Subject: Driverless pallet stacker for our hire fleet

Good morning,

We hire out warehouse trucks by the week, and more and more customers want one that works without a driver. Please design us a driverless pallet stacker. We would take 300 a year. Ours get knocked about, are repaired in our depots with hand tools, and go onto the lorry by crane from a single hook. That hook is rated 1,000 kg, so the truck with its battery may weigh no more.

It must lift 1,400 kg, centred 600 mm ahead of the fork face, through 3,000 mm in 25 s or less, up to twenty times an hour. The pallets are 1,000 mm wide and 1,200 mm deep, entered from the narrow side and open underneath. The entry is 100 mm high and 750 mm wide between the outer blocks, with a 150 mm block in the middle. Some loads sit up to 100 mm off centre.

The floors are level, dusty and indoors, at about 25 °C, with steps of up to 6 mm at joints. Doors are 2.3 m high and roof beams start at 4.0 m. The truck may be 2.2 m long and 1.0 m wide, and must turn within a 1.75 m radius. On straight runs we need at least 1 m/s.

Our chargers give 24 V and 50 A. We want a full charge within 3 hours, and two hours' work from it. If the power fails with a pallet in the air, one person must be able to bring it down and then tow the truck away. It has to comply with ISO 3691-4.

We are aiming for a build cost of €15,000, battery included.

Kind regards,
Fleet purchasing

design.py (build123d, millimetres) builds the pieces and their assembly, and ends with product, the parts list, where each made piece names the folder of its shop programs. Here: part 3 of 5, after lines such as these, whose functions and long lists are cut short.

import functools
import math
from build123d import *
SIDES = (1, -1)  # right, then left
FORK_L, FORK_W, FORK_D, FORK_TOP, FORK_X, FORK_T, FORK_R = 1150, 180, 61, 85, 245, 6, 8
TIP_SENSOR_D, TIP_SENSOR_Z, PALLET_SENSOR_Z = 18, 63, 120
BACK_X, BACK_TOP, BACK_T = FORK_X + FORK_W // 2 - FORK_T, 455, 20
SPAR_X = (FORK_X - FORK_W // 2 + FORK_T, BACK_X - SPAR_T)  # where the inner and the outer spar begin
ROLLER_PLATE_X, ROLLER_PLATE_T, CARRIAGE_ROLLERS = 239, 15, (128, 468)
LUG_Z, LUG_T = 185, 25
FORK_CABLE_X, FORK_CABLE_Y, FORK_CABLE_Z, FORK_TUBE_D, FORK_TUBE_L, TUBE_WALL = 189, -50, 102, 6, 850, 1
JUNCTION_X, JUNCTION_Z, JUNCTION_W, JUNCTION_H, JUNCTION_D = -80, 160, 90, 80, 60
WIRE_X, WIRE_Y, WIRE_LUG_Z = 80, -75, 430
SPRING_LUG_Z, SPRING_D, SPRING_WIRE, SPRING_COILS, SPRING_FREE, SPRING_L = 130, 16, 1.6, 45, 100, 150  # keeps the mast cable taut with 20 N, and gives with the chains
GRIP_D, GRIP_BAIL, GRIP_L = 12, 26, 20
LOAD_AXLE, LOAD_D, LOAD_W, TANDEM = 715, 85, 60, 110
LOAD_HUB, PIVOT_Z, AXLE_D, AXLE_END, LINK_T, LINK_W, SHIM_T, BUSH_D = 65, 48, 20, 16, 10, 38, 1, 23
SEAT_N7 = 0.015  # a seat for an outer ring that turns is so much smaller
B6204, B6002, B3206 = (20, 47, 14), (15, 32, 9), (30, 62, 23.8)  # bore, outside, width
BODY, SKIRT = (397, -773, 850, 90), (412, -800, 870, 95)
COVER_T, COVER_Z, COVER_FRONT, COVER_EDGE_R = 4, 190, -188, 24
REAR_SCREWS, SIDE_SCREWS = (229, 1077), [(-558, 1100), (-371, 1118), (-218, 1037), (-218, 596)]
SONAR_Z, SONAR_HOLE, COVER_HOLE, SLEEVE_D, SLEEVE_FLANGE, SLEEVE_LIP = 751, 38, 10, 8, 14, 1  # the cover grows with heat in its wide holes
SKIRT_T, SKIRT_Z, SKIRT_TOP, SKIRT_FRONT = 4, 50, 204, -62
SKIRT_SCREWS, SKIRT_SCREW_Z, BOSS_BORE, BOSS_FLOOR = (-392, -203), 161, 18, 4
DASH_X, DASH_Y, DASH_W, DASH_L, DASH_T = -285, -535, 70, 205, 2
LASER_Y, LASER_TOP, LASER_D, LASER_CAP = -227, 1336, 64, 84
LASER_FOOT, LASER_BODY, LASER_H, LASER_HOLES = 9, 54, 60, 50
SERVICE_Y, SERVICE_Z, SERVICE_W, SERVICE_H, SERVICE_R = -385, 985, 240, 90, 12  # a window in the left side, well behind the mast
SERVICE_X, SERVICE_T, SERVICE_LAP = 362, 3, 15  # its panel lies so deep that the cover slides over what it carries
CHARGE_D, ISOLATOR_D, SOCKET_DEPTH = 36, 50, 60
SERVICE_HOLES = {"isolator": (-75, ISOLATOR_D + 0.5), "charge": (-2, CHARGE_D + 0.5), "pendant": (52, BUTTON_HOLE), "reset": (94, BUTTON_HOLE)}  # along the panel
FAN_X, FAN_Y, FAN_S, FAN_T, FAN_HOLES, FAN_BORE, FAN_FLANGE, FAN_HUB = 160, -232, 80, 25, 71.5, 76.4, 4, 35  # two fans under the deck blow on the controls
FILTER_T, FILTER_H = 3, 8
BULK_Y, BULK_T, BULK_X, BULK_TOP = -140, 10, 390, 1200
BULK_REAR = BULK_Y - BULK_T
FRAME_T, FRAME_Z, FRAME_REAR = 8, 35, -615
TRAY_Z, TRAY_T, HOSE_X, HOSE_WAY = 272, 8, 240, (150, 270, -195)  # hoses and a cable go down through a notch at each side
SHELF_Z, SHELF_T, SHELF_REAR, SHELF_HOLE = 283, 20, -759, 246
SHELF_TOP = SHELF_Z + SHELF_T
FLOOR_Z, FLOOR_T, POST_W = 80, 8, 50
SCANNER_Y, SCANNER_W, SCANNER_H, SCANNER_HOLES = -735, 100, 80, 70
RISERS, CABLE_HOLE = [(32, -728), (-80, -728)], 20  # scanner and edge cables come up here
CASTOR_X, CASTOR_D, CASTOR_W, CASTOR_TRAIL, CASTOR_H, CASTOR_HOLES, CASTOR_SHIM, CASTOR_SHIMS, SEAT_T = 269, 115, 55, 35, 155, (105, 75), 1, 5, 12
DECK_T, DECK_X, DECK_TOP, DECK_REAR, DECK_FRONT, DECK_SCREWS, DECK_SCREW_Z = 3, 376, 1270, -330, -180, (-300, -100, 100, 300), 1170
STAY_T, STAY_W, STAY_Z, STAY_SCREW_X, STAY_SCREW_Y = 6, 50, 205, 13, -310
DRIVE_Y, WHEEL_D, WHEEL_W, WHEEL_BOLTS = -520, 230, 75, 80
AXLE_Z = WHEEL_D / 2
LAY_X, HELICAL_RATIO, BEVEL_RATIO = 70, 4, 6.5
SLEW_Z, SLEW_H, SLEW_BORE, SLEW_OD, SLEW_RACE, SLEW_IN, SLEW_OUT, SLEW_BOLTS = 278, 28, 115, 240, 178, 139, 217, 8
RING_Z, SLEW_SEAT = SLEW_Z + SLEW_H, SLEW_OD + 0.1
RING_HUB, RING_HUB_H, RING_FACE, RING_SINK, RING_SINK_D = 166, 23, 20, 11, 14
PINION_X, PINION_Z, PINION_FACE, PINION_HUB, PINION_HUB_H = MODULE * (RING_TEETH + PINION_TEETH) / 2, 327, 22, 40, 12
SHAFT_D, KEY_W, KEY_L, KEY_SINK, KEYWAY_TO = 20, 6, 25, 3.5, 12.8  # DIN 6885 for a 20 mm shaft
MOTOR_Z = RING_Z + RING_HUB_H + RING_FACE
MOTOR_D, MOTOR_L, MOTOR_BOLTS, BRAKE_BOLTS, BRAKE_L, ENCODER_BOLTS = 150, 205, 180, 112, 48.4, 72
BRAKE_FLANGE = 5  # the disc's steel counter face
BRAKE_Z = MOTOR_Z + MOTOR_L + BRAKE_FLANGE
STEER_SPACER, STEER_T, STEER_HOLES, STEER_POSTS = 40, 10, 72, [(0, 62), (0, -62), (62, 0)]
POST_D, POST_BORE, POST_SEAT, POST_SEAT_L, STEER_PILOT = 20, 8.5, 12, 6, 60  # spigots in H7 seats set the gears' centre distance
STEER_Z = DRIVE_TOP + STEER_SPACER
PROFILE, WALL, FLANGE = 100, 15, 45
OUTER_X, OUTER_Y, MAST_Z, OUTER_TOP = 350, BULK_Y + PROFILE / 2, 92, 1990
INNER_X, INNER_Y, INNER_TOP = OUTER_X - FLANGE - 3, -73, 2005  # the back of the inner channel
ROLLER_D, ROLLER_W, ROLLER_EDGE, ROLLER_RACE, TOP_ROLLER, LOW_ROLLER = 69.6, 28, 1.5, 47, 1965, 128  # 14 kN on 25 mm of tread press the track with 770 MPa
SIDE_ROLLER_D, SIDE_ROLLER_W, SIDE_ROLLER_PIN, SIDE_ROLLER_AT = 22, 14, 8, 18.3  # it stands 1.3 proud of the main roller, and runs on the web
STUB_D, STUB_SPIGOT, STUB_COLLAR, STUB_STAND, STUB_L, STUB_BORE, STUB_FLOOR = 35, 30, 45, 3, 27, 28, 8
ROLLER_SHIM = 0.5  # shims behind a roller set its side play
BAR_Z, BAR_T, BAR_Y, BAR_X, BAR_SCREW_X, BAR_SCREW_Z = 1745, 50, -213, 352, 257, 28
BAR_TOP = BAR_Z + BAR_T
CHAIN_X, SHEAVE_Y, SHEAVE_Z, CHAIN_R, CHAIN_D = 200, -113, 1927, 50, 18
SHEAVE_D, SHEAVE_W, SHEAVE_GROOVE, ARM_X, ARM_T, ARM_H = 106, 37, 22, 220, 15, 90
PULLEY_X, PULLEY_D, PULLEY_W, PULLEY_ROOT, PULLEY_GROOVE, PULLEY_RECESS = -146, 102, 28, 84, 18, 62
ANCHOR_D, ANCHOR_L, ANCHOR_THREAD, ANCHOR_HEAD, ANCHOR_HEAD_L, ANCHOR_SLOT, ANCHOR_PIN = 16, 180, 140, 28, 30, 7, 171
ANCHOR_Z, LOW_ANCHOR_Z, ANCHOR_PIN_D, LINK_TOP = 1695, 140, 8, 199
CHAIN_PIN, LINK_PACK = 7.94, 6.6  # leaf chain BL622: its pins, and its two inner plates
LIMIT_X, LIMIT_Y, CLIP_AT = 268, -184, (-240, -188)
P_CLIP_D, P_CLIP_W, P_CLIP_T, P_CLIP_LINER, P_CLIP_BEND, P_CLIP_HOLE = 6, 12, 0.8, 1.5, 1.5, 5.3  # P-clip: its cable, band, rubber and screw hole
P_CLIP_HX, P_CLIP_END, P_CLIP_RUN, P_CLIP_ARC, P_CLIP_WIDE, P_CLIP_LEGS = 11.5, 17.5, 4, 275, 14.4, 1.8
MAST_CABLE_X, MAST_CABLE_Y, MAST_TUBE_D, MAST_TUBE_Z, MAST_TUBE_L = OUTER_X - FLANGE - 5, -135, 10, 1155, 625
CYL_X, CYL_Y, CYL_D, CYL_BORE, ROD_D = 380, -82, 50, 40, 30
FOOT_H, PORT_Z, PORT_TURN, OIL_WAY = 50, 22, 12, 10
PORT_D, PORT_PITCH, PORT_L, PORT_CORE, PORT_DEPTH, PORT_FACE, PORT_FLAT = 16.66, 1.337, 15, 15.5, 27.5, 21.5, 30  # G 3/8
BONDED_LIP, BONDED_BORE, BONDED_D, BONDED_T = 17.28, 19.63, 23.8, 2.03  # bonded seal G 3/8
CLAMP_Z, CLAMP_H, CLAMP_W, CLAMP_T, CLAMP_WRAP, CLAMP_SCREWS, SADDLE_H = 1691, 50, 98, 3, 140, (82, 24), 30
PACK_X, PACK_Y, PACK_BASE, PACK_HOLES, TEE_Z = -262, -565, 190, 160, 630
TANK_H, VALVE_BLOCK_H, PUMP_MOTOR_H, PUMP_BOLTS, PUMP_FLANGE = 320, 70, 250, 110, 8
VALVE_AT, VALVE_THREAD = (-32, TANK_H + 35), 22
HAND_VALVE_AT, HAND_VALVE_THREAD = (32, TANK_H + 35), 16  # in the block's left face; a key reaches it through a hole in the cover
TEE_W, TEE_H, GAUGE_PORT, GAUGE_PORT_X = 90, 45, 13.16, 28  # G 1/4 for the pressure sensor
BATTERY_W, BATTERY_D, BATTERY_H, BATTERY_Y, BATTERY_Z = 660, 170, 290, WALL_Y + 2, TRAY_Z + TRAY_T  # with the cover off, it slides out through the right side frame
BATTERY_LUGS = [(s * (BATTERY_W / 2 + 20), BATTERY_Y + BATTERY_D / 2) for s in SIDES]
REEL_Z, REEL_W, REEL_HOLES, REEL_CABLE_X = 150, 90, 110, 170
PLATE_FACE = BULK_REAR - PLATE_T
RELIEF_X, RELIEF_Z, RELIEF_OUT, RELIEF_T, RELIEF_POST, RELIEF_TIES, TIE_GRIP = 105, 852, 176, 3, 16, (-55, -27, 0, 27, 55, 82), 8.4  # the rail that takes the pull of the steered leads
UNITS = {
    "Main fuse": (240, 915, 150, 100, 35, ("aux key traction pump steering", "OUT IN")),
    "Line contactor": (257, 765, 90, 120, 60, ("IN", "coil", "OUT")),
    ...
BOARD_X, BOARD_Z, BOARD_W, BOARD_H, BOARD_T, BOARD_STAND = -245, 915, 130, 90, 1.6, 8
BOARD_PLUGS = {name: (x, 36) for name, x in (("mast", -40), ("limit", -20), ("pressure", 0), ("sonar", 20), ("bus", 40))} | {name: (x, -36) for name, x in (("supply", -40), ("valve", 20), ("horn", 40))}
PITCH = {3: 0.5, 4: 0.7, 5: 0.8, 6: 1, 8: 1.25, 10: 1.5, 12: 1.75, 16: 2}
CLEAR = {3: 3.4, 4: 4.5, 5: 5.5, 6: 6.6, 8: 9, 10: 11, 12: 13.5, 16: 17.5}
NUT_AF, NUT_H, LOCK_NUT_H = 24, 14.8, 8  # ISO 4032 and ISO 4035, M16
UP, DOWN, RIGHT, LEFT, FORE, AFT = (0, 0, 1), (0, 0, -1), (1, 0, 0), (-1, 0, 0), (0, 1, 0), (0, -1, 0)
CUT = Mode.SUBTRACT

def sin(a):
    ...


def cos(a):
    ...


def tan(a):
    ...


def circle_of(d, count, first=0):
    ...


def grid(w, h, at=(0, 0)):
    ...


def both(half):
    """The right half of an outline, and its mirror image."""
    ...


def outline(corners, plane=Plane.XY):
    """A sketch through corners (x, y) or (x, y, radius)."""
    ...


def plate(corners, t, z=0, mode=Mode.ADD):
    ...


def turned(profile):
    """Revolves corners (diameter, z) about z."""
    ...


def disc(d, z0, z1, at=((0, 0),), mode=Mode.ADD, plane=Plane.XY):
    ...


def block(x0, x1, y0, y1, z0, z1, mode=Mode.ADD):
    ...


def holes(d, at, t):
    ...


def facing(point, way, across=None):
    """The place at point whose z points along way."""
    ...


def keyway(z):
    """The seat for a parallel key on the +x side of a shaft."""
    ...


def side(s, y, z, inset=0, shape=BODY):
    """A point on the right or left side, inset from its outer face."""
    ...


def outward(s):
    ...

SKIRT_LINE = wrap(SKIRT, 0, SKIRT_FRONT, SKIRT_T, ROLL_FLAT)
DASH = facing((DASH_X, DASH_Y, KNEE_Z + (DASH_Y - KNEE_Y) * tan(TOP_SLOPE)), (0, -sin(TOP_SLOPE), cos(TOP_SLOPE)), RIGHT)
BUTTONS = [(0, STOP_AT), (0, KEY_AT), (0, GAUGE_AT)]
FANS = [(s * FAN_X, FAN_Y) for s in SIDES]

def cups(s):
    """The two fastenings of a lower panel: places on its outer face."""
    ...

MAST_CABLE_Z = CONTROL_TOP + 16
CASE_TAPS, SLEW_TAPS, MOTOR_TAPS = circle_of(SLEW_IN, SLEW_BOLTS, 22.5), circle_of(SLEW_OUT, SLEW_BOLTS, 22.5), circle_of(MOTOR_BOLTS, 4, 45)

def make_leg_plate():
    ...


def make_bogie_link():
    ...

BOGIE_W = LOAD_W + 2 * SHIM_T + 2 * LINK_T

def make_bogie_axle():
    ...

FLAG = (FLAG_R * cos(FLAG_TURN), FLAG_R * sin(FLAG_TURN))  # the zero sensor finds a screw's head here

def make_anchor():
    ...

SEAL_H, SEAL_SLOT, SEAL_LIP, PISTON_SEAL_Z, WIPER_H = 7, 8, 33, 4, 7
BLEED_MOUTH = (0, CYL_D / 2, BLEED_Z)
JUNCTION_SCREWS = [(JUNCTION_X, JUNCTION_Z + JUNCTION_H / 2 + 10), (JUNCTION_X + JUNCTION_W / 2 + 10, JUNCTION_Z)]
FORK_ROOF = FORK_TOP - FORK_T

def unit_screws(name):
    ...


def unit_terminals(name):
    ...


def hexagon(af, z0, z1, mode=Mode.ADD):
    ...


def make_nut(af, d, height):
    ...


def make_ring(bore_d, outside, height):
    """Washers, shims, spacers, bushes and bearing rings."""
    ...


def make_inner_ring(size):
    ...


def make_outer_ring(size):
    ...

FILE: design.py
def make_seal():
    with BuildPart() as seal:  # a U-cup, open toward +z, with its lips free
        turned([(ROD_D + 0.7, 0), (CYL_BORE - 0.7, 0), (CYL_BORE - 0.5, 2.8), (CYL_BORE + 0.7, 5.7), (CYL_BORE - 1.2, SEAL_H), (ROD_D + 7, SEAL_H), (ROD_D + 5, 3.9), (ROD_D + 3, SEAL_H), (ROD_D + 1.2, SEAL_H), (ROD_D - 0.7, 5.7), (ROD_D + 0.5, 2.8)])
    return seal.part


def make_wiper():
    with BuildPart() as wiper:
        turned([(ROD_D + 4, 0), (CYL_BORE, 0), (CYL_BORE, WIPER_H), (ROD_D + 4, WIPER_H), (ROD_D + 1, WIPER_H + 3), (ROD_D, WIPER_H + 3), (ROD_D, WIPER_H + 1)])
    return wiper.part


def make_chain_end():
    with BuildPart() as link:  # the first links of a leaf chain
        with BuildSketch(Plane.YZ):
            with Locations((0, (ANCHOR_PIN - CHAIN_D / 2 + LINK_TOP) / 2)):
                SlotOverall(LINK_TOP - ANCHOR_PIN + CHAIN_D / 2, CHAIN_D, rotation=90)
            with Locations((0, ANCHOR_PIN)):
                Circle(ANCHOR_PIN_D / 2, mode=CUT)
        extrude(amount=LINK_PACK / 2, both=True)
    return link.part


# ================================================================ bought: wheels
def make_load_hub():
    half, seat, tight = LOAD_W / 2, LOAD_W / 2 - B6204[2], B6204[1] - SEAT_N7
    with BuildPart() as hub:
        turned([(LOAD_HUB, -half), (LOAD_HUB, half), (tight, half), (tight, seat), (40, seat), (40, -seat), (tight, -seat), (tight, -half)])
    return hub.part


def make_tyre(inside, d, w):
    with BuildPart() as tyre:
        disc(d, -w / 2, w / 2)
        fillet(tyre.edges().filter_by(GeomType.CIRCLE), 4)
        disc(inside, -w / 2, w / 2, mode=CUT)
    return tyre.part


CASTOR_AXLE = Plane.YZ.shift_origin((0, CASTOR_TRAIL, CASTOR_D / 2))


def make_castor_plate():
    with BuildPart() as top:
        plate([(x, y, 8) for x, y in both([(66, -51), (66, 51)])], 8, CASTOR_H - 8)
        holes(CLEAR[10], grid(*CASTOR_HOLES), CASTOR_H)
        turned([(0, CASTOR_H - 8), (60, CASTOR_H - 8), (60, CASTOR_H - 14), (70, CASTOR_H - 14), (70, CASTOR_H - 20), (0, CASTOR_H - 20)])
    return top.part


def make_castor_fork():
    leg = [(-40, CASTOR_H - 30), (CASTOR_TRAIL - 15, CASTOR_D / 2 - 16, 10), (CASTOR_TRAIL + 18, CASTOR_D / 2 - 16, 10), (40, CASTOR_H - 30)]
    with BuildPart() as fork:  # sprung, so that the drive wheel keeps its load; the spring and its travel are not drawn
        block(-36, 36, -40, 40, CASTOR_H - 30, CASTOR_H - 22)
        turned([(0, CASTOR_H - 22), (88, CASTOR_H - 22), (88, CASTOR_H - 8.5), (60.1, CASTOR_H - 8.5), (60.1, CASTOR_H - 13.9), (70.1, CASTOR_H - 13.9), (70.1, CASTOR_H - 20.1), (0, CASTOR_H - 20.1)])
        for s in SIDES:
            extrude(outline(leg, Plane.YZ.offset(s * 33)), amount=3, both=True)
            disc(30, s * (CASTOR_W / 2 + 0.2), s * 30, plane=CASTOR_AXLE)
        disc(19.9, -30, 30, plane=CASTOR_AXLE)
    return fork.part


def make_castor_wheel():
    return make_tyre(20, CASTOR_D, CASTOR_W)


def make_wheel_hub():
    half = WHEEL_W / 2
    with BuildPart() as hub:
        turned([(50, -30), (170, -30), (174, -half), (190, -half), (190, half), (174, half), (166, -18), (50, -18)])
        disc(CLEAR[10], -30, -18, circle_of(WHEEL_BOLTS, 5), CUT)
    return hub.part


# ================================================================ bought: the drive gearbox; the wheel's shaft lies along x, and its gears are drawn as blanks
WHEEL_AXIS = Plane.YZ.shift_origin((0, 0, AXLE_Z))
TAPER_AT, TAPER_W = (10, 108), 18

CASE_TOP = RING_Z + 6


def make_gear_case():
    lay = [(LAY_X, 0)]
    with BuildPart() as case:
        disc(172, 42, 100, plane=WHEEL_AXIS)
        disc(100, 0, 114, plane=WHEEL_AXIS)
        block(42, 98, -45, 45, AXLE_Z, 240)
        disc(168, 236, SLEW_Z - 4)
        disc(128, 236, SLEW_Z - 4, lay)
        disc(RING_HUB, 240, SLEW_Z)
        disc(SLEW_BORE - 0.1, SLEW_Z, CASE_TOP)
        for d, x0, x1 in ((62, 0, 10), (72, 10, 28), (60, 28, 48), (158, 48, 90), (72, 90, 108), (60, 108, 110)):
            disc(d, x0, x1, mode=CUT, plane=WHEEL_AXIS)
        disc(30, 185, 198, lay, CUT)
        disc(42, 198, 241, lay, CUT)
        disc(116, 241, 262, lay, CUT)
        disc(40, 241, 274, mode=CUT)
        disc(55, 274, CASE_TOP, mode=CUT)
        disc(8, SLEW_Z - 12, SLEW_Z, CASE_TAPS, CUT)
    return case.part


def make_wheel_shaft():
    with BuildPart() as shaft:  # with its flange and the crown wheel
        turned([(0, -26), (49.9, -26), (49.9, -18), (110, -18), (110, -4), (45, -4), (45, 10), (35, 10), (35, 28), (44, 28), (44, 50), (150, 50), (150, 57), (100, 60), (100, 56), (44, 56), (44, 90), (35, 90), (35, 108), (0, 108)])
        disc(10, -18, -4, circle_of(WHEEL_BOLTS, 5), CUT)
    return shaft.part


def make_taper_cup():
    with BuildPart() as cup:
        turned([(56, 0), (72, 0), (72, TAPER_W), (65, TAPER_W)])
    return cup.part


def make_taper_cone():
    with BuildPart() as cone:
        turned([(35, 0), (55.9, 0), (64.9, TAPER_W), (35, TAPER_W)])
    return cone.part


def make_layshaft():
    with BuildPart() as shaft:  # the bevel pinion below, the helical wheel above
        turned([(0, 165), (18, 165), (24, 190), (24, 197.9), (19.95, 197.9), (19.95, 232.1), (26, 232.1), (26, 243), (111, 243), (111, 260), (0, 260)])
    return shaft.part


INPUT_TOP = MOTOR_Z - 4


def make_input_shaft():
    with BuildPart() as shaft:
        turned([(0, 243), (27, 243), (27, 262), (36, 264), (36, 273.9), (29.95, 273.9), (29.95, 300.1), (36, 300.1), (36, INPUT_TOP), (SHAFT_D, INPUT_TOP), (SHAFT_D, INPUT_TOP - 34), (0, INPUT_TOP - 34)])
        block(0, KEYWAY_TO, -KEY_W / 2, KEY_W / 2, INPUT_TOP - 34, INPUT_TOP, CUT)
    return shaft.part


def slew_race(gap):
    return [(SLEW_RACE + gap, 0), (SLEW_RACE + gap, SLEW_H / 2 - 8), (SLEW_RACE + gap + 16, SLEW_H / 2), (SLEW_RACE + gap, SLEW_H / 2 + 8), (SLEW_RACE + gap, SLEW_H)]


def make_slew_outer():
    with BuildPart() as ring:
        turned([*slew_race(0.1), (SLEW_OD - 2, SLEW_H), (SLEW_OD, SLEW_H - 1), (SLEW_OD, 0)])
        holes(CLEAR[8], SLEW_TAPS, SLEW_H)
        holes(14, SLEW_TAPS, 9)
    return ring.part


def make_slew_inner():
    with BuildPart() as ring:
        turned([*slew_race(-0.1), (SLEW_BORE, SLEW_H), (SLEW_BORE, 0)])
        holes(CLEAR[8], CASE_TAPS, SLEW_H)
    return ring.part


# ================================================================ bought: motors
MOTOR_STUDS = [(x, 86) for x in (-24, 0, 24)]
BRAKE_SCREWS = circle_of(BRAKE_BOLTS, 3, 30)


def make_motor_housing():
    with BuildPart() as housing:
        turned([(26, -3), (SLEW_BORE - 0.1, -3), (SLEW_BORE - 0.1, 0), (196, 0), (196, 12), (MOTOR_D, 12), (MOTOR_D, MOTOR_L - 3), (MOTOR_D - 6, MOTOR_L), (26, MOTOR_L), (26, MOTOR_L - 5),
                (52, MOTOR_L - 5), (52, MOTOR_L - 20), (134, MOTOR_L - 20), (134, 20), (52, 20), (52, 5), (26, 5)])
        block(-38, 38, 69, 100, MOTOR_L - 75, MOTOR_L - 10)
        disc(14, MOTOR_L - 10, MOTOR_L, MOTOR_STUDS)
        holes(CLEAR[8], MOTOR_TAPS, 12)
        disc(6, MOTOR_L - 15, MOTOR_L, BRAKE_SCREWS, CUT)
    return housing.part


def make_stator():
    with BuildPart() as stator:  # laminations, with the end turns of the winding
        turned([(80, 45), (86, 45), (86, 26), (122, 26), (122, 45), (134, 45), (134, 160), (122, 160), (122, 179), (86, 179), (86, 160), (80, 160)])
    return stator.part


ROTOR_TOP = MOTOR_L + BRAKE_FLANGE
LOW_KEY_Z, BRAKE_KEY_Z = -20, ROTOR_TOP + 14


def make_rotor():
    with BuildPart() as rotor:
        turned([(0, -36), (SHAFT_D - 2, -36), (SHAFT_D, -35), (SHAFT_D, -3), (24.95, -3), (24.95, 20.1), (32, 20.1), (32, 45), (79, 45), (79, 160), (32, 160), (32, MOTOR_L - 20.1), (24.95, MOTOR_L - 20.1),
                (24.95, ROTOR_TOP), (SHAFT_D, ROTOR_TOP), (SHAFT_D, ROTOR_TOP + 29), (9.95, ROTOR_TOP + 29), (9.95, ROTOR_TOP + 68), (0, ROTOR_TOP + 68)])
        keyway(LOW_KEY_Z)
        keyway(BRAKE_KEY_Z)
    return rotor.part


def make_brake_flange():
    with BuildPart() as flange:
        turned([(40, 0), (127, 0), (127, BRAKE_FLANGE), (40, BRAKE_FLANGE)])
        holes(6.4, BRAKE_SCREWS, BRAKE_FLANGE)
    return flange.part


def hand_release():
    """The brake's yoke, its lever and the switch that watches it."""
    with BuildPart() as release:
        disc(142, 22, 38)
        disc(134, 22, 38, mode=CUT)
        block(-80, 80, 8, 80, 22, 38, CUT)
        for s in SIDES:
            disc(12, s * 62, s * 74, [(0, 30)], plane=Plane.YZ)
        block(-9, 9, -82, -69, 22, 38)
        disc(8, 38, 130, [(0, -76)])
        disc(18, 130, 160, [(0, -76)])
        block(58, 72, 8, 22, 22, 38)
    return release.part


def make_brake():
    with BuildPart() as brake:  # armature plate and coil body
        turned([(35, 9.1), (127, 9.1), (127, 16), (120, 16), (120, 16.2), (128, 16.2), (128, BRAKE_L - 1), (126, BRAKE_L), (35, BRAKE_L)])
        disc(10, 0, 9.1, BRAKE_SCREWS)
        add(hand_release())
        holes(6.4, BRAKE_SCREWS, BRAKE_L)
        disc(3, BRAKE_L - 8, BRAKE_L, circle_of(ENCODER_BOLTS, 2), CUT)
    return brake.part


def make_brake_disc():
    with BuildPart() as rotor:
        turned([(SHAFT_D, 0), (100, 0), (100, 9), (34, 9), (34, 28), (SHAFT_D, 28)])
        block(0, KEYWAY_TO, -KEY_W / 2, KEY_W / 2, 0, 28, CUT)
    return rotor.part


def make_encoder():
    with BuildPart() as encoder:
        disc(58, 0, 26)
        plate([(x, y, 4) for x, y in both([(41, -7), (41, 7)])], 2)
        holes(10, [(0, 0)], 22)
        holes(CLEAR[3], circle_of(ENCODER_BOLTS, 2), 2)
    return encoder.part


STEER_MOTOR_H = 235


def make_steering_motor():
    with BuildPart() as motor:
        plate([(x, y, 6) for x, y in both([(44, -44), (44, 44)])], 10)
        turned([(0, -3), (STEER_PILOT - 0.02, -3), (STEER_PILOT - 0.02, 0), (80, 0), (80, 100), (0, 100)])
        plate([(x, y, 16) for x, y in both([(36, -36), (36, 36)])], 110, 100)
        disc(60, 210, STEER_MOTOR_H)
        holes(CLEAR[6], grid(STEER_HOLES, STEER_HOLES), 10)
        disc(SHAFT_D + 0.1, -3, 30, mode=CUT)
        disc(40.1, 9.9, 20.1, mode=CUT)
    return motor.part


STEER_KEY_Z = PINION_Z + 16 - STEER_Z - STEER_T


def make_steering_shaft():
    with BuildPart() as shaft:
        disc(SHAFT_D, PINION_Z - STEER_Z - STEER_T, 29)
        disc(40, 10, 20)
        keyway(STEER_KEY_Z)
    return shaft.part


def make_tank():
    with BuildPart() as tank:
        plate([(x, y, 12) for x, y in both([(PACK_BASE / 2, -PACK_BASE / 2), (PACK_BASE / 2, PACK_BASE / 2)])], 6)
        plate([(x, y, 8) for x, y in both([(65, -65), (65, 65)])], 14, TANK_H - 14)
        holes(6, grid(PUMP_BOLTS, PUMP_BOLTS), TANK_H)
        holes(118, [(0, 0)], TANK_H)
        turned([(0, 0), (176, 0), (176, TANK_H - 40), (124, TANK_H - 14), (118, TANK_H - 14), (170, TANK_H - 42), (170, 9), (0, 9)])
        holes(CLEAR[8], grid(PACK_HOLES, PACK_HOLES), 6)
        block(-14, 14, -129, -86, TANK_H - 75, TANK_H - 47)  # the filler neck, with its breather cap
        disc(28, TANK_H - 47, TANK_H - 20, [(0, -115)])
        disc(40, TANK_H - 20, TANK_H, [(0, -115)])
    return tank.part


def make_pump():
    with BuildPart() as pump:  # the valve block, with the gear pump and its suction pipe hanging in the tank
        block(-65, 65, -65, 65, TANK_H, TANK_H + VALVE_BLOCK_H)
        block(-35, 35, -28, 28, TANK_H - 80, TANK_H)
        disc(20, 25, TANK_H - 80)
        disc(24, -80, -65, [(20, TANK_H + 35)], plane=Plane.XZ)
        disc(VALVE_THREAD, -65, -43, [VALVE_AT], CUT, Plane.XZ)
        disc(HAND_VALVE_THREAD, -65, -45, [HAND_VALVE_AT], CUT, Plane.YZ)
        disc(CLEAR[6], TANK_H, TANK_H + VALVE_BLOCK_H, grid(PUMP_BOLTS, PUMP_BOLTS), CUT)
    return pump.part


def make_lowering_valve():
    with BuildPart() as valve:
        disc(40, -120, -65, [VALVE_AT], plane=Plane.XZ)
        disc(VALVE_THREAD, -65, -47, [VALVE_AT], plane=Plane.XZ)
    return valve.part


def make_hand_valve():
    with BuildPart() as valve:
        disc(HAND_VALVE_THREAD, -16, 0)
        hexagon(22, 0, 10)
        disc(12, 10, 24)
        hexagon(5, 18, 24, CUT)
    return valve.part


PUMP_TOP = TANK_H + VALVE_BLOCK_H + PUMP_MOTOR_H


def make_pump_motor():
    with BuildPart() as motor:
        turned([(0, TANK_H + VALVE_BLOCK_H), (125, TANK_H + VALVE_BLOCK_H), (125, PUMP_TOP - 10), (110, PUMP_TOP), (0, PUMP_TOP)])
        plate([(x, y, 8) for x, y in both([(65, -65), (65, 65)])], PUMP_FLANGE, TANK_H + VALVE_BLOCK_H)
        holes(CLEAR[6], grid(PUMP_BOLTS, PUMP_BOLTS), PUMP_TOP)
        disc(16, PUMP_TOP, PUMP_TOP + 10, [(s * 22, 0) for s in SIDES])
    return motor.part


def make_tee():
    with BuildPart() as tee:
        block(-20, 20, -35, 35, 0, 6)
        block(-TEE_W / 2, TEE_W / 2, -15, 15, 0, TEE_H)
        disc(GAUGE_PORT, TEE_H - 14, TEE_H, [(GAUGE_PORT_X, 0)], CUT)
        holes(CLEAR[6], [(0, s * 25) for s in SIDES], 6)
    return tee.part


BURST_L, PRESSURE_L = 24, 45


def make_pressure_sensor():
    with BuildPart() as sensor:
        hexagon(22, 0, 10)
        disc(GAUGE_PORT, -12, 0)
        disc(20, 10, PRESSURE_L)
    return sensor.part


def make_burst_valve():
    with BuildPart() as valve:
        hexagon(24, 0, BURST_L)
        disc(PORT_D, -12, 0)
        disc(9, -12, BURST_L, mode=CUT)
    return valve.part


# ================================================================ bought: battery, electrical units and sensors
BATTERY_PLUG, CHARGE_PLUG_X, CHARGE_PLUG_H, BMS_PLUG_X, BATTERY_EYE_X = (190, 53), 255, 40, 130, 200


def make_battery():
    with BuildPart() as battery:  # its rear face is y = 0; two lifting eyes stand over its middle
        plate([(x, y, 6) for x, y in both([(BATTERY_W / 2, 0), (BATTERY_W / 2, BATTERY_D)])], BATTERY_H)
        block(BATTERY_PLUG[0] - 28, BATTERY_PLUG[0] + 28, BATTERY_PLUG[1] - 13, BATTERY_PLUG[1] + 13, BATTERY_H, BATTERY_H + 50)
        disc(30, BATTERY_H, BATTERY_H + CHARGE_PLUG_H, [(CHARGE_PLUG_X, BATTERY_PLUG[1])])
        disc(15, BATTERY_H, BATTERY_H + CHARGE_PLUG_H, [(BMS_PLUG_X, BATTERY_PLUG[1])])
        with BuildSketch(Plane.XZ.offset(-BATTERY_D / 2)) as eyes:
            with Locations(*[(s * BATTERY_EYE_X, BATTERY_H + 18) for s in SIDES]):
                Circle(25)
                Circle(15, mode=CUT)
        extrude(eyes.sketch, amount=4, both=True)
        block(-BATTERY_LUGS[0][0] - 16, BATTERY_LUGS[0][0] + 16, BATTERY_D / 2 - 25, BATTERY_D / 2 + 25, 0, 6)
        holes(CLEAR[10], [(x, y - BATTERY_Y) for x, y in BATTERY_LUGS], 6)
    return battery.part


def make_isolator():
    with BuildPart() as switch:
        add(make_barrel_sensor(ISOLATOR_D, SOCKET_DEPTH, 64, 6))
        plate([(x, y, 5) for x, y in both([(28, -7), (28, 7)])], 14, 6)
    return switch.part


TERMINAL_H, UNIT_BASE = 8, 4


def make_unit(name):
    _, _, w, h, depth, _ = UNITS[name]
    with BuildPart() as unit:
        block(-w / 2, w / 2, -h / 2, h / 2, 0, UNIT_BASE)
        plate([(x, y, 6) for x, y in both([(w / 2 - 14, -h / 2), (w / 2 - 14, h / 2)])], depth)
        chamfer(unit.edges().group_by(Axis.Z)[-1], 2)
        holes(CLEAR[5], unit_screws(name), UNIT_BASE)
        for word, (x, y) in unit_terminals(name).items():
            if word.isupper():
                disc(16, depth, depth + TERMINAL_H, [(x, y)])
            else:
                block(x - 9, x + 9, y - 6, y + 6, depth, depth + TERMINAL_H)
    return unit.part


def make_fan_frame():
    with BuildPart() as frame:  # the air leaves at z = 0
        for z in (0, FAN_T - FAN_FLANGE):
            plate([(x, y, 3.5) for x, y in both([(FAN_S / 2, -FAN_S / 2), (FAN_S / 2, FAN_S / 2)])], FAN_FLANGE, z)
        disc(FAN_S - 0.4, 0, FAN_T)
        holes(FAN_BORE, [(0, 0)], FAN_T)
        disc(FAN_HUB, 0, 3)
        for x, y in ((FAN_S / 2 - 1, 2), (2, FAN_S / 2 - 1)):
            block(-x, x, -y, y, 0, 3)
        holes(4.3, grid(FAN_HOLES, FAN_HOLES), FAN_T)
    return frame.part


def make_fan_rotor():
    middle, tip = FAN_T / 2 + 1.5, FAN_BORE / 2 - 1
    with BuildPart() as rotor:  # its blades are drawn flat
        with PolarLocations(0, 7), Locations(Pos((FAN_HUB / 2 - 4 + tip) / 2, 0, middle) * Rot(50, 0, 0)):
            Box(tip - FAN_HUB / 2 + 4, 22, 1.2)
        disc(2 * tip, 0, FAN_T, mode=Mode.INTERSECT)
        disc(FAN_HUB, 3.4, FAN_T - 0.5)
    return rotor.part


def make_fan_filter():
    with BuildPart() as guard:  # its mat is not drawn
        plate([(x, y, 3.5) for x, y in both([(FAN_S / 2, -FAN_S / 2), (FAN_S / 2, FAN_S / 2)])], FILTER_T)
        disc(FAN_S - 0.4, FILTER_T, FILTER_H)
        holes(FAN_BORE, [(0, 0)], FILTER_H)
        for y in range(-33, 34, 6):
            half = math.sqrt((FAN_BORE / 2 + 0.7) ** 2 - y * y)
            block(-half, half, y - 0.6, y + 0.6, FILTER_H - 2, FILTER_H)
        holes(CLEAR[4], grid(FAN_HOLES, FAN_HOLES), FILTER_T)
    return guard.part


def make_standoff():
    with BuildPart() as standoff:
        hexagon(5.5, 0, BOARD_STAND)
        disc(3, -5, 0)
        disc(3, BOARD_STAND - 6, BOARD_STAND, mode=CUT)
    return standoff.part


def make_laser_base():
    with BuildPart() as base:
        turned([(0, -LASER_H), (LASER_BODY - 2, -LASER_H), (LASER_BODY, 1 - LASER_H), (LASER_BODY, 0), (LASER_CAP - 2, 0), (LASER_CAP - 2, LASER_FOOT), (0, LASER_FOOT)])
        holes(5, grid(LASER_HOLES, LASER_HOLES), LASER_FOOT)
    return base.part


def make_laser_window():
    with BuildPart() as glass:
        turned([(0, LASER_FOOT), (LASER_D, LASER_FOOT), (LASER_D - 8, LASER_TOP - DECK_TOP - 12), (0, LASER_TOP - DECK_TOP - 12)])
    return glass.part


def make_laser_cap():
    top = LASER_TOP - DECK_TOP
    with BuildPart() as cap:
        turned([(0, top - 12), (LASER_CAP, top - 12), (LASER_CAP, top - 8), (LASER_CAP - 20, top - 2), (30, top), (0, top)])
    return cap.part


def make_scanner():
    with BuildPart() as scanner:
        plate([(x, y, 15) for x, y in both([(SCANNER_W / 2, -SCANNER_W / 2), (SCANNER_W / 2, SCANNER_W / 2)])], 32)
        turned([(0, 32), (64, 32), (84, SCANNER_H - 12), (88, SCANNER_H - 12), (88, SCANNER_H), (0, SCANNER_H)])
        holes(6, [(s * SCANNER_HOLES / 2, 0) for s in SIDES], 12)
    return scanner.part


def make_barrel_sensor(d, length, head=0, head_l=0):
    """A threaded barrel from z = 0 down, with a head above it."""
    with BuildPart() as sensor:
        disc(d, -length, 0)
        if head:
            disc(head, 0, head_l)
    return sensor.part


def make_limit_switch():
    with BuildPart() as switch:  # inductive, it touches nothing; its face looks along +y; the inner mast's lower tie comes before it just short of full stroke, and the pump slows
        block(-22, 22, -8, 44, 0, 4)
        block(-10, 10, 16, 44, 0, 25)
        block(-30, 26, 16, 44, 23, 53)
        holes(CLEAR[5], [(s * 15, 0) for s in SIDES], 4)
    return switch.part


def make_p_clip_band():
    r, b = P_CLIP_D / 2 + P_CLIP_LINER + P_CLIP_T / 2, P_CLIP_BEND + P_CLIP_T / 2  # to the middle of the band: the loop, the upper leg's bend
    zl, zu = r + P_CLIP_T / 2, 1.5 * P_CLIP_T + 0.2
    fall = math.asin((zl - zu - b) / (r + b))
    xb = (r + b) * math.cos(fall)
    deg = math.degrees(fall)
    with BuildPart() as band:
        with BuildLine(Plane.XZ) as path:
            Line((P_CLIP_END, P_CLIP_T / 2), (0, P_CLIP_T / 2))
            CenterArc((0, zl), r, -90, -270 - deg)
            CenterArc((xb, zu + b), b, 180 - deg, 90 + deg)
            Line((xb, zu), (P_CLIP_END, zu))
        with BuildSketch(Plane(origin=(P_CLIP_END, 0, P_CLIP_T / 2), x_dir=(0, 1, 0), z_dir=(-1, 0, 0))):
            Rectangle(P_CLIP_W, P_CLIP_T)
        sweep(path=path.line)
        with Locations((P_CLIP_HX, 0)):
            Cylinder(P_CLIP_HOLE / 2, 10, mode=Mode.SUBTRACT)
        fillet(band.edges().filter_by(Axis.Z).group_by(Axis.X)[-1], 0.4 * P_CLIP_W)  # the legs' rounded ends
    return band.part


def make_p_clip_liner():
    r = P_CLIP_D / 2 + P_CLIP_LINER  # the band's inside
    zl = r + P_CLIP_T
    with BuildPart() as liner:
        with BuildSketch(Plane.YZ) as channel:  # a channel that grips the band's edges
            with Locations((0, (P_CLIP_T + P_CLIP_LINER - 0.8) / 2)):
                Rectangle(P_CLIP_WIDE, P_CLIP_T + P_CLIP_LINER + 0.8)
            with Locations((0, P_CLIP_T / 2)):
                Rectangle(P_CLIP_W + 0.1, P_CLIP_T + 0.1, mode=Mode.SUBTRACT)
            with Locations((0, -0.5)):
                Rectangle(P_CLIP_W - 4, 1.2, mode=Mode.SUBTRACT)
        extrude(amount=P_CLIP_RUN)
        revolve(channel.sketch, axis=Axis((0, 0, zl), (0, 1, 0)), revolution_arc=P_CLIP_ARC)
        split(bisect_by=Plane.XY)  # the screw presses the lips flat on the face below
    return liner.part


def make_reel():
    with BuildPart() as reel:
        block(-REEL_HOLES / 2 - 8, REEL_HOLES / 2 + 8, -15, 15, 0, 4)
        plate([(x, y, 12) for x, y in both([(REEL_W / 2, -REEL_W / 2), (REEL_W / 2, REEL_W / 2)])], WIRE_Y - BULK_Y + 10)
        holes(CLEAR[5], [(s * REEL_HOLES / 2, 0) for s in SIDES], 4)
    return reel.part


def make_junction_box():
    ears = [(x - JUNCTION_X, z - JUNCTION_Z) for x, z in JUNCTION_SCREWS]
    with BuildPart() as box:
        plate([(x, y, 4) for x, y in both([(JUNCTION_W / 2, -JUNCTION_H / 2), (JUNCTION_W / 2, JUNCTION_H / 2)])], JUNCTION_D)
        disc(24, 0, 4, ears)
        holes(CLEAR[5], ears, 4)
    return box.part


BUTTON_DEPTH = 45


def panel_barrel():
    """The M22 barrel and contact block of a panel device; the dash's face is z = 0."""
    disc(22, -18, 0)
    disc(20, -BUTTON_DEPTH, -18)


def make_stop_body():
    with BuildPart() as body:
        panel_barrel()
        disc(32, 0, 8)
    return body.part


def make_stop_head():
    with BuildPart() as head:
        turned([(0, 8), (30, 8), (32, 18), (42, 20), (42, 25), (36, 28), (0, 29)])
    return head.part


def make_key_switch():
    with BuildPart() as switch:
        panel_barrel()
        turned([(0, 0), (32, 0), (32, 12), (26, 18), (0, 18)])
        with BuildSketch(Plane.YZ):
            with Locations((0, 22)):
                Rectangle(9, 10)
            with Locations((0, 36)):
                RectangleRounded(30, 22, 8)
            with Locations((0, 41)):
                Circle(3, mode=CUT)
        extrude(amount=1.5, both=True)
    return switch.part


def make_panel_device(height):
    with BuildPart() as device:
        panel_barrel()
        turned([(0, 0), (30, 0), (30, 4), (24, 6), (24, height), (0, height)])
    return device.part


def make_gauge():
    with BuildPart() as gauge:
        panel_barrel()
        plate([(x, y, 6) for x, y in both([(24, -38), (24, 38)])], 5)
        chamfer(gauge.edges().group_by(Axis.Z)[-1], 2)
    return gauge.part


# ================================================================ places
def lying(z, t, s=1):
    """A level plate from z up; for the left side it is turned over."""
    return Pos(0, 0, z) if s > 0 else Pos(0, 0, z + t) * Rot(0, 180, 0)


def across(y, t=0, s=1):
    """A plate drawn in x and z, from y rearward."""
    return facing((0, y, 0), AFT, RIGHT) if s > 0 else facing((0, y - t, 0), FORE, LEFT)


def lengthwise(x, t=0, s=1):
    """A plate drawn in y and z, from x outward."""
    return facing((x if s > 0 else -x - t, 0, 0), RIGHT, FORE)


def on_plate(x, z, out=0):
    return facing((x, PLATE_FACE - out, z), AFT, RIGHT)


def spot(place, x=0, y=0, z=0):
    return (place * Pos(x, y, z)).position


DRIVE, STEER = Pos(0, DRIVE_Y, 0), Pos(PINION_X, DRIVE_Y, STEER_Z + STEER_T)
WHEEL, PACK = DRIVE * WHEEL_AXIS.location, Pos(PACK_X, PACK_Y, SHELF_TOP)
TAPERS = [WHEEL * Pos(0, 0, TAPER_AT[0]), WHEEL * Pos(0, 0, TAPER_AT[1]) * Rot(180, 0, 0)]  # wide ends face each other
CASTORS = [Pos(s * CASTOR_X, DRIVE_Y, 0) for s in SIDES]
LOAD_ROLLERS = [facing((s * FORK_X, LOAD_AXLE + k * TANDEM / 2, LOAD_D / 2), RIGHT, FORE) for s in SIDES for k in SIDES]
LOAD_BEARINGS = [roller * Pos(0, 0, z) for roller in LOAD_ROLLERS for z in (LOAD_W / 2 - B6204[2], -LOAD_W / 2)]
LINKS = [facing((s * FORK_X + x, LOAD_AXLE, PIVOT_Z), RIGHT, FORE) for s in SIDES for x in (BOGIE_W / 2 - LINK_T, -BOGIE_W / 2)]
STUBS = [*[facing((s * (OUTER_X - WALL), INNER_Y, TOP_ROLLER), (-s, 0, 0), UP) for s in SIDES], *[facing((s * INNER_X, OUTER_Y, LOW_ROLLER), (s, 0, 0), UP) for s in SIDES],
         *[facing((s * (ROLLER_PLATE_X + ROLLER_PLATE_T), INNER_Y, z), (s, 0, 0), UP) for z in CARRIAGE_ROLLERS for s in SIDES]]
ROLLERS = [stub * Pos(0, 0, STUB_STAND + ROLLER_SHIM) for stub in STUBS]
SIDE_ROLLERS = [roller * facing((0, 0, SIDE_ROLLER_AT), FORE) for roller in ROLLERS]
SHEAVE_PINS = [facing((s * ARM_X, SHEAVE_Y, SHEAVE_Z), (-s, 0, 0)) for s in SIDES]
PULLEY = facing((PULLEY_X, SHEAVE_Y, SHEAVE_Z), RIGHT)
ANCHORS = [Pos(s * CHAIN_X, SHEAVE_Y + y, z) for y, z in ((-CHAIN_R, ANCHOR_Z), (CHAIN_R, LOW_ANCHOR_Z)) for s in SIDES]
ANCHOR_PINS = [anchor * facing((s * ANCHOR_HEAD / 2, 0, ANCHOR_PIN), (-s, 0, 0), DOWN) for anchor, s in zip(ANCHORS, 2 * SIDES)]
ANCHOR_SEATS = [(a.position.X, a.position.Y, *faces) for a, faces in zip(ANCHORS, [(BAR_Z, BAR_TOP)] * 2 + [(LUG_Z, LUG_Z + LUG_T)] * 2)]
CYLINDERS = [Pos(s * CYL_X, CYL_Y, 0) for s in SIDES]
FEET = [c * Pos(0, 0, MAST_Z) * Rot(0, 0, -s * PORT_TURN) for c, s in zip(CYLINDERS, SIDES)]
PORTS = [foot * facing((0, -PORT_FACE, PORT_Z), AFT, RIGHT) for foot in FEET]
BLEEDS = [foot * facing(BLEED_MOUTH, FORE) for foot in FEET]
CLAMPS = [c * Pos(0, 0, CLAMP_Z) * Rot(0, 0, 90 - 90 * s) for c, s in zip(CYLINDERS, SIDES)]
CUPS = [*cups(1), *cups(-1)]
BOSSES = [facing(side(s, y, SKIRT_SCREW_Z, COVER_T), outward(s)) for s in SIDES for y in SKIRT_SCREWS]
COVER_FIXINGS = [*[facing((0, BODY[1], z), AFT, RIGHT) for z in REAR_SCREWS], *[facing(side(s, y, z), outward(s)) for s in SIDES for y, z in SIDE_SCREWS]]
SONAR = facing((0, SHELF_REAR - STAY_T, SONAR_Z), AFT)
TIP_SENSORS = [facing((s * FORK_X, FORK_L, TIP_SENSOR_Z), FORE, RIGHT) for s in SIDES]
PALLET_SENSOR = facing((0, -1, PALLET_SENSOR_Z), FORE, RIGHT)  # it sees a pallet that is within 20 mm of the back plate
ZERO_SENSOR = Pos(FLAG[0], DRIVE_Y + FLAG[1], MOTOR_Z + 8) * Rot(180, 0, 0)
TEE, REEL = facing((0, BULK_REAR, TEE_Z), AFT, RIGHT), facing((WIRE_X, BULK_Y, REEL_Z), FORE, RIGHT)
JUNCTION = facing((JUNCTION_X, -BACK_T, JUNCTION_Z), AFT, RIGHT)
ON_DASH = [DASH * Pos(x, y, DASH_T) for x, y in BUTTONS]
SERVICE = facing((-SERVICE_X, SERVICE_Y, SERVICE_Z), FORE, DOWN)
ON_SERVICE = ISOLATOR, CHARGE, PENDANT, RESET = [SERVICE * facing((0, 0, at), FORE, UP) for at, _ in SERVICE_HOLES.values()]
HAND_VALVE = PACK * facing((-65, *HAND_VALVE_AT), LEFT)
FAN_PLACES = [Pos(x, y, DECK_TOP - DECK_T - FAN_T) for x, y in FANS]
FAN_SCREWS = [hole for at in FANS for hole in grid(FAN_HOLES, FAN_HOLES, at)]
PRESSURE = TEE * Pos(GAUGE_PORT_X, 0, TEE_H)
BUSHES = [*[Pos(x, y, SHELF_TOP) for x, y in RISERS], Pos(*RISERS[1], FLOOR_Z + FLOOR_T), facing((REEL_CABLE_X, BULK_REAR, REEL_Z), AFT),
          *[facing((s * SPAR_X[0], FORK_CABLE_Y, FORK_CABLE_Z), (-s, 0, 0)) for s in SIDES]]
CONDUITS, FORK_TUBE_Z = [(s * MAST_CABLE_X, MAST_CABLE_Y) for s in SIDES], FORK_ROOF - FORK_TUBE_D / 2
BARREL_L, MAST_CABLE_R = 50, PULLEY_ROOT / 2 + 3
SPRING = Pos(PULLEY_X, SHEAVE_Y + MAST_CABLE_R, SPRING_LUG_Z + FRAME_T)
GRIP = SPRING * Pos(0, 0, SPRING_L)


# ================================================================ cables
def run(body, d, *corners):
    """Points along straight runs between corners, which are rounded to 3.5 diameters."""
    corners = [Vector(c) for c in corners]
    ways = [(b - a).normalized() for a, b in zip(corners, corners[1:])]
    points = [(corners[0], ways[0])]
    for corner, before, after in zip(corners[1:], ways, ways[1:]):
        reach = 3.5 * d * tan(before.get_angle(after) / 2)
        points += [(corner - before * reach, before), (corner + after * reach, after)]
    return [[body, list(p), list(w)] for p, w in (*points, (corners[-1], ways[-1]))]


def into(terminal, layer):
    """The last two corners of a lead that ends on "Unit.terminal", from a layer so far behind the plate."""
    name, word = terminal.split(".")
    if name == "Board":
        (u, v), x, z, out = BOARD_PLUGS[word], BOARD_X, BOARD_Z, BOARD_STAND + BOARD_T
    else:
        (u, v), (x, z), out = unit_terminals(name)[word], UNITS[name][:2], UNITS[name][4] + TERMINAL_H
    return [(x + u, PLATE_FACE - layer, z + v), (x + u, PLATE_FACE - out, z + v)]


def cable(d, colour, *runs):
    return {"d": d, "finish": colour, "through": [point for part in runs for point in part]}


def lead(d, colour, corners, terminal, layer):
    start = into(corners, layer)[::-1] if isinstance(corners, str) else corners
    return cable(d, colour + " rubber", run("frame", d, *start, *into(terminal, layer)))


def over(x, r):
    """Over a sheave or the pulley, from the rear to the front."""
    return [["mast", [x, SHEAVE_Y - r * cos(a), SHEAVE_Z + r * sin(a)], [0, sin(a), cos(a)]] for a in range(0, 181, 45)]

def loop(d, colour, start, tie, terminal, layer=None):
    """From the drive unit up, in a slack arch over the steering axis, down through a tie on the rail, to the plate."""
    x, y, z = start
    out = RELIEF_OUT + d / 2
    rail = [(tie, PLATE_FACE - depth, RELIEF_Z + rise) for depth, rise in ([(out, 48), (out, -25), (layer, -25)] if layer else [(out, 48)])]
    return cable(d, colour + " rubber", [["steering", [x, DRIVE_Y + y, z], list(UP)], ["steering", [x, DRIVE_Y + y, z + 60], list(UP)]], run("frame", d, *rail, *into(terminal, layer or out)))


def cables():
    top = BATTERY_Z + BATTERY_H
    plug = lambda x, high=50: [(x, BATTERY_Y + BATTERY_PLUG[1], z) for z in (top + high, top + 105)]
    button = lambda k, x=0, y=0: [spot(ON_DASH[k], x, y, -BUTTON_DEPTH - drop) for drop in (0, 130 - 40 * k)]
    behind_panel = lambda place, depth, reach, x=0, y=0: [spot(place, x, y, -depth), spot(place, x, y, -depth - reach)]
    overhead = lambda corners, z: [*corners, (corners[-1].X, corners[-1].Y, z)]
    steer = lambda x: [spot(STEER, x, z=STEER_MOTOR_H), spot(STEER, x, z=STEER_MOTOR_H + 220)]
    pump = lambda s: [spot(PACK, s * 22, z=PUMP_TOP + 10), spot(PACK, s * 22, z=PUMP_TOP + 60), spot(PACK, s * 22 + 80, 130, PUMP_TOP + 60)]
    down_mast = lambda s: [(s * MAST_CABLE_X, MAST_CABLE_Y, MAST_CABLE_Z - 6), (s * MAST_CABLE_X, PLATE_FACE - 110, MAST_CABLE_Z - 6)]
    behind = lambda x, y, rise: [(x, y, top + 105), (x, y, rise)]
    edge = SKIRT_LINE.at(SKIRT_LINE.length / 2 + RISERS[1][0])
    edge_z, tray_z, mast_r, encoder_z = Vector(0, 0, SKIRT_Z + 15), BAR_TOP + P_CLIP_T + P_CLIP_LINER + P_CLIP_D / 2, MAST_CABLE_R, BRAKE_Z + BRAKE_L + 26
    hose = lambda s, port: [spot(TEE, s * TEE_W / 2, z=28), spot(TEE, s * HOSE_X, z=28), spot(TEE, s * HOSE_X, TRAY_Z - 45 - TEE_Z, 28), spot(port, z=110), spot(port, z=BONDED_T + BURST_L)]
    fork = lambda s, x: [spot(TIP_SENSORS[s < 0], z=-BARREL_L), (s * FORK_X, FORK_L - 110, TIP_SENSOR_Z), (s * FORK_CABLE_X, FORK_TUBE_L + 40, FORK_TUBE_Z), (s * FORK_CABLE_X, FORK_CABLE_Y, FORK_TUBE_Z),
                         (s * FORK_CABLE_X, FORK_CABLE_Y, FORK_CABLE_Z), (x, FORK_CABLE_Y, FORK_CABLE_Z), (x, FORK_CABLE_Y, JUNCTION_Z - JUNCTION_H / 2)]
    pallet = [spot(PALLET_SENSOR, z=-BARREL_L), (0, -70, PALLET_SENSOR_Z), (0, -70, JUNCTION_Z), (JUNCTION_X + JUNCTION_W / 2, -70, JUNCTION_Z)]
    slack = [spot(GRIP, x - PULLEY_X, z=z) for x, z in ((PULLEY_X, GRIP_BAIL + GRIP_L), (PULLEY_X, GRIP_BAIL - 21), (JUNCTION_X + 50, GRIP_BAIL - 21), (JUNCTION_X + 50, -50), (JUNCTION_X, -50), (JUNCTION_X, JUNCTION_Z + JUNCTION_H / 2 - GRIP.position.Z))]
    return [
        *[cable(CHAIN_D, "blackened steel", [["frame", list(spot(ANCHORS[k], z=LINK_TOP)), list(UP)]], over(s * CHAIN_X, CHAIN_R), [["carriage", list(spot(ANCHORS[k + 2], z=LINK_TOP)), list(DOWN)]]) for k, s in enumerate(SIDES)],  # leaf chains BL622, 49 kN, drawn as round cords
        cable(16, "black rubber", run("frame", 16, spot(PACK, 20, 80, TANK_H + 35), spot(PACK, 20, 155, TANK_H + 35), spot(TEE, z=165), spot(TEE, z=TEE_H))),  # hoses DN10
        *[cable(16, "black rubber", run("frame", 16, *hose(s, port))) for s, port in zip(SIDES, PORTS)],
        cable(1, "stainless steel", [["frame", [WIRE_X, WIRE_Y, REEL_Z + REEL_W / 2], list(UP)], ["carriage", [WIRE_X, WIRE_Y, WIRE_LUG_Z], list(UP)]]),  # the height encoder's wire
        # power
        cable(14, "black rubber", run("frame", 14, *plug(CHARGE_PLUG_X, CHARGE_PLUG_H), (CHARGE_PLUG_X, -412, top + 105), (CHARGE_PLUG_X, -412, 1190), *overhead(behind_panel(CHARGE, SOCKET_DEPTH, 60), 1190)[::-1])),  # two cores of 10 mm2
        cable(10, "red rubber", run("frame", 10, *plug(BATTERY_PLUG[0] + 14), *behind(BATTERY_PLUG[0] + 14, -470, 1140), *overhead(behind_panel(ISOLATOR, SOCKET_DEPTH, 56, -12), 1140)[::-1])),
        lead(10, "red", [*overhead(behind_panel(ISOLATOR, SOCKET_DEPTH, 68, 12), 1155), (170, -440, 1155)], "Main fuse.IN", 85), lead(10, "black", plug(BATTERY_PLUG[0] - 14), "Traction drive.N", 110),
        lead(10, "red", "Main fuse.OUT", "Line contactor.IN", 105), lead(10, "red", "Line contactor.OUT", "Contactor.IN", 105),
        lead(10, "red", "Contactor.DRIVE", "Traction drive.P", 120), lead(10, "red", "Contactor.PUMP", "Pump drive.P", 140), lead(10, "black", "Traction drive.RETURN", "Pump drive.N", 115),
        lead(10, "red", pump(-1), "Pump drive.A", 85), lead(10, "black", pump(1), "Pump drive.B", 85),
        *[loop(8, "orange", (x, y, MOTOR_Z + MOTOR_L), unit_terminals("Traction drive")[phase][0], f"Traction drive.{phase}") for (x, y), phase in zip(MOTOR_STUDS, "UVW")],
        lead(4, "red", "Contactor.STEER", "Steering drive.supply", 85), lead(4, "black", "Steering drive.return", "Traction drive.N", 95), lead(7, "orange", steer(-18), "Steering drive.motor", 60),
        # control supply and key lines
        lead(4, "red", "Main fuse.aux", "Converter.supply", 65), lead(4, "black", "Converter.return", "Traction drive.RETURN", 95),
        lead(4, "grey", button(1, -4), "Converter.key", 65), lead(4, "red", button(1, 4), "Main fuse.key", 55),
        lead(3, "red", "Main fuse.traction", "Traction drive.key", 90), lead(3, "red", "Main fuse.pump", "Pump drive.key", 190), lead(3, "red", "Main fuse.steering", "Steering drive.key", 190),
        lead(5, "grey", "Converter.computer", "Computer.supply", 90), lead(5, "grey", "Converter.safety", "Safety controller.supply", 100), lead(5, "grey", "Converter.board", "Board.supply", 70),
        *[lead(3, "black", [spot(fan, 0, -FAN_S / 2, 2), spot(fan, 0, -FAN_S / 2 - 70, 2), spot(fan, 0, -FAN_S / 2 - 70, -270)], "Converter.fans", 150) for fan in FAN_PLACES],
        # the safety controller's inputs
        lead(5, "yellow", button(0), "Safety controller.stop", 80), lead(3, "yellow", button(1, 0, 5), "Safety controller.mode", 95),
        lead(3, "yellow", behind_panel(CHARGE, SOCKET_DEPTH, 20, 13), "Safety controller.pilot", 130), lead(5, "yellow", behind_panel(PENDANT, BUTTON_DEPTH, 30), "Safety controller.pendant", 110),
        lead(3, "yellow", behind_panel(RESET, BUTTON_DEPTH, 20), "Safety controller.reset", 100),
        lead(6, "yellow", [(*RISERS[0], FLOOR_Z + FLOOR_T + SCANNER_H), (*RISERS[0], 1040)], "Safety controller.scanner", 85),
        lead(4, "yellow", [edge[0] - edge[1] * SKIRT_T / 2 + edge_z, edge[0] + edge[1] * 30 + edge_z, (*RISERS[1], edge_z.Z), (*RISERS[1], 1000)], "Safety controller.edge", 85),
        loop(5, "yellow", (15, 0, encoder_z), RELIEF_TIES[5], "Safety controller.speed", 130), lead(5, "yellow", steer(0), "Safety controller.angle", 120),
        lead(4, "yellow", [spot(REEL, REEL_W / 2, z=12), (REEL_CABLE_X, BULK_Y + 12, REEL_Z), (REEL_CABLE_X, BULK_REAR - 25, REEL_Z), (REEL_CABLE_X, BULK_REAR - 25, top + 20), (REEL_CABLE_X - 20, PLATE_FACE - 100, top + 85), *behind(REEL_CABLE_X - 20, -410, 1000)], "Safety controller.height", 90),
        # its outputs; each contactor's lead has two more cores for the mirror contact
        lead(5, "yellow", "Safety controller.line", "Line contactor.coil", 150), lead(5, "yellow", "Safety controller.main", "Contactor.coil", 100),
        lead(4, "yellow", "Safety controller.traction", "Traction drive.sto", 105), lead(4, "yellow", "Safety controller.pump", "Pump drive.sto", 142), lead(4, "yellow", "Safety controller.steering", "Steering drive.sto", 105),
        loop(4, "black", (-25, 42, BRAKE_Z + BRAKE_L), RELIEF_TIES[1], "Safety controller.brake", 130),
        lead(4, "black", "Board.valve", "Safety controller.pwm", 95), lead(4, "black", [spot(PACK, -32, 120, TANK_H + 35), spot(PACK, -32, 170, TANK_H + 35)], "Safety controller.valve", 100),
        # buses and sensors
        lead(5, "violet", "Computer.bus", "Steering drive.bus", 90), lead(5, "violet", "Steering drive.chain", "Traction drive.chain", 105), lead(5, "violet", "Traction drive.bus", "Pump drive.bus", 100),
        lead(5, "violet", "Computer.board", "Board.bus", 90), lead(5, "violet", plug(BMS_PLUG_X, CHARGE_PLUG_H), "Computer.battery", 165),
        lead(5, "green", "Computer.link", "Safety controller.link", 100), lead(3, "black", "Computer.antenna", "Antenna.lead", 80), lead(4, "grey", button(2), "Computer.gauge", 80),
        lead(5, "green", [(0, LASER_Y, DECK_TOP - LASER_H), (0, LASER_Y, DECK_TOP - LASER_H - 50)], "Computer.laser", 90),
        loop(5, "grey", (0, 15, encoder_z), RELIEF_TIES[3], "Traction drive.encoder", 130), lead(5, "grey", steer(18), "Steering drive.encoder", 60),
        lead(4, "grey", [spot(ZERO_SENSOR, z=-BARREL_L), spot(ZERO_SENSOR, z=-BARREL_L - 60), spot(STEER, -20, 110, 200)], "Steering drive.zero", 65),
        lead(4, "grey", [spot(SONAR, z=-BARREL_L), spot(SONAR, z=-BARREL_L - 40), spot(SONAR, z=-BARREL_L - 40) + Vector(-60, 0, 280)], "Board.sonar", 50),
        lead(4, "grey", [spot(PRESSURE, z=PRESSURE_L), spot(PRESSURE, z=PRESSURE_L + 25), spot(PRESSURE, 0, 40, PRESSURE_L + 60)], "Board.pressure", 80), lead(4, "black", "Horn.supply", "Board.horn", 65),
        lead(4, "black", [*[(LIMIT_X + 15, LIMIT_Y + y, BAR_TOP + z) for y, z in ((16, 38), (-11, 38), (-11, 68))], (MAST_CABLE_X, MAST_CABLE_Y, BAR_TOP + 68), *down_mast(1)], "Board.limit", 70),
        # over the mast: the spring holds the cable by its grip, and a slack loop leads on to the junction box
        cable(6, "black rubber", run("frame", 6, *into("Board.mast", 110)[::-1], *down_mast(-1)[::-1], (-MAST_CABLE_X, MAST_CABLE_Y, tray_z + 20), (-MAST_CABLE_X, CLIP_AT[1], tray_z), (PULLEY_X - 30, CLIP_AT[1], tray_z), (PULLEY_X, SHEAVE_Y - mast_r, tray_z + 20), (PULLEY_X, SHEAVE_Y - mast_r, tray_z + 50)),
              over(PULLEY_X, mast_r), run("carriage", 6, *slack)),
        *[cable(3.5, "black rubber", run("carriage", 3.5, *corners)) for corners in (*[fork(s, JUNCTION_X + s * 20) for s in SIDES], pallet)],
    ]


# ================================================================ the product's lists
def of(name, *numbers):
    """Copies of a piece: of("Pin", 1, 3), or of("Pin", range(1, 5))."""
    return [f"{name}-{n}" for k in numbers or (1,) for n in (k if isinstance(k, range) else (k,))]


def every(name, count):
    return of(name, range(1, count + 1))


def join(kind, first, *others):
    return [[first, other, kind] for other in others]


def put(copies, way=None, travel=100, **more):
    return {"put": copies.split(", ") if isinstance(copies, str) else copies, **({"from": list(way), "travel": travel} if way else {}), **more}


def group(name, *steps):
    return {"group": name, "steps": list(steps)}


def thread(d, start, end, male=False, pitch=None):
    return {"male": male, "d": d, "pitch": pitch or PITCH[d], "from": list(start), "to": list(end)}


def tapped(d, at, z0, z1):
    return [thread(d, (x, y, z0), (x, y, z1)) for x, y in at]


def hinge(name, on, place, axis=None, **more):
    return {"name": name, "type": "hinge", "on": on, "moves": name, "at": list(place.position), "axis": list(axis or place.z_axis.direction), **more}


BLACK, S235, S355, S460 = "#1c1c1e paint", "mild steel S235", "structural steel S355", "structural steel S460"


def made(material, finish, *names, **more):
    return {name: {"folder": name.lower().replace(" ", "_"), "material": material, "finish": finish, **more} for name in names}


def bought(what, material, finish, grams, **more):
    return {"bought": what, "material": material, "finish": finish, "grams": grams, **more}


if __name__ == "__main__":
    leg_plate, link, bush, axle, shim = make_leg_plate(), make_bogie_link(), make_ring(AXLE_D, BUSH_D, LINK_T), make_bogie_axle(), make_ring(AXLE_D, 28, SHIM_T)
    load_hub, load_tyre, inner_6204, outer_6204 = make_load_hub(), make_tyre(LOAD_HUB, LOAD_D, LOAD_W), make_inner_ring(B6204), make_outer_ring(B6204)
    nut, lock_nut, anchor, seal = make_nut(NUT_AF, ANCHOR_D, NUT_H), make_nut(NUT_AF, ANCHOR_D, LOCK_NUT_H), make_anchor(), make_seal()

    def copies(piece, places):
        return [place * piece for place in places]

    def standing(at, z, place=Location()):
        return [place * Pos(x, y, z) for x, y in at]

    def hanging(at, z, place=Location()):
        return [place * Pos(x, y, z) * Rot(180, 0, 0) for x, y in at]

    def rearward(at, y):
        return [facing((x, y, z), AFT, RIGHT) for x, z in at]
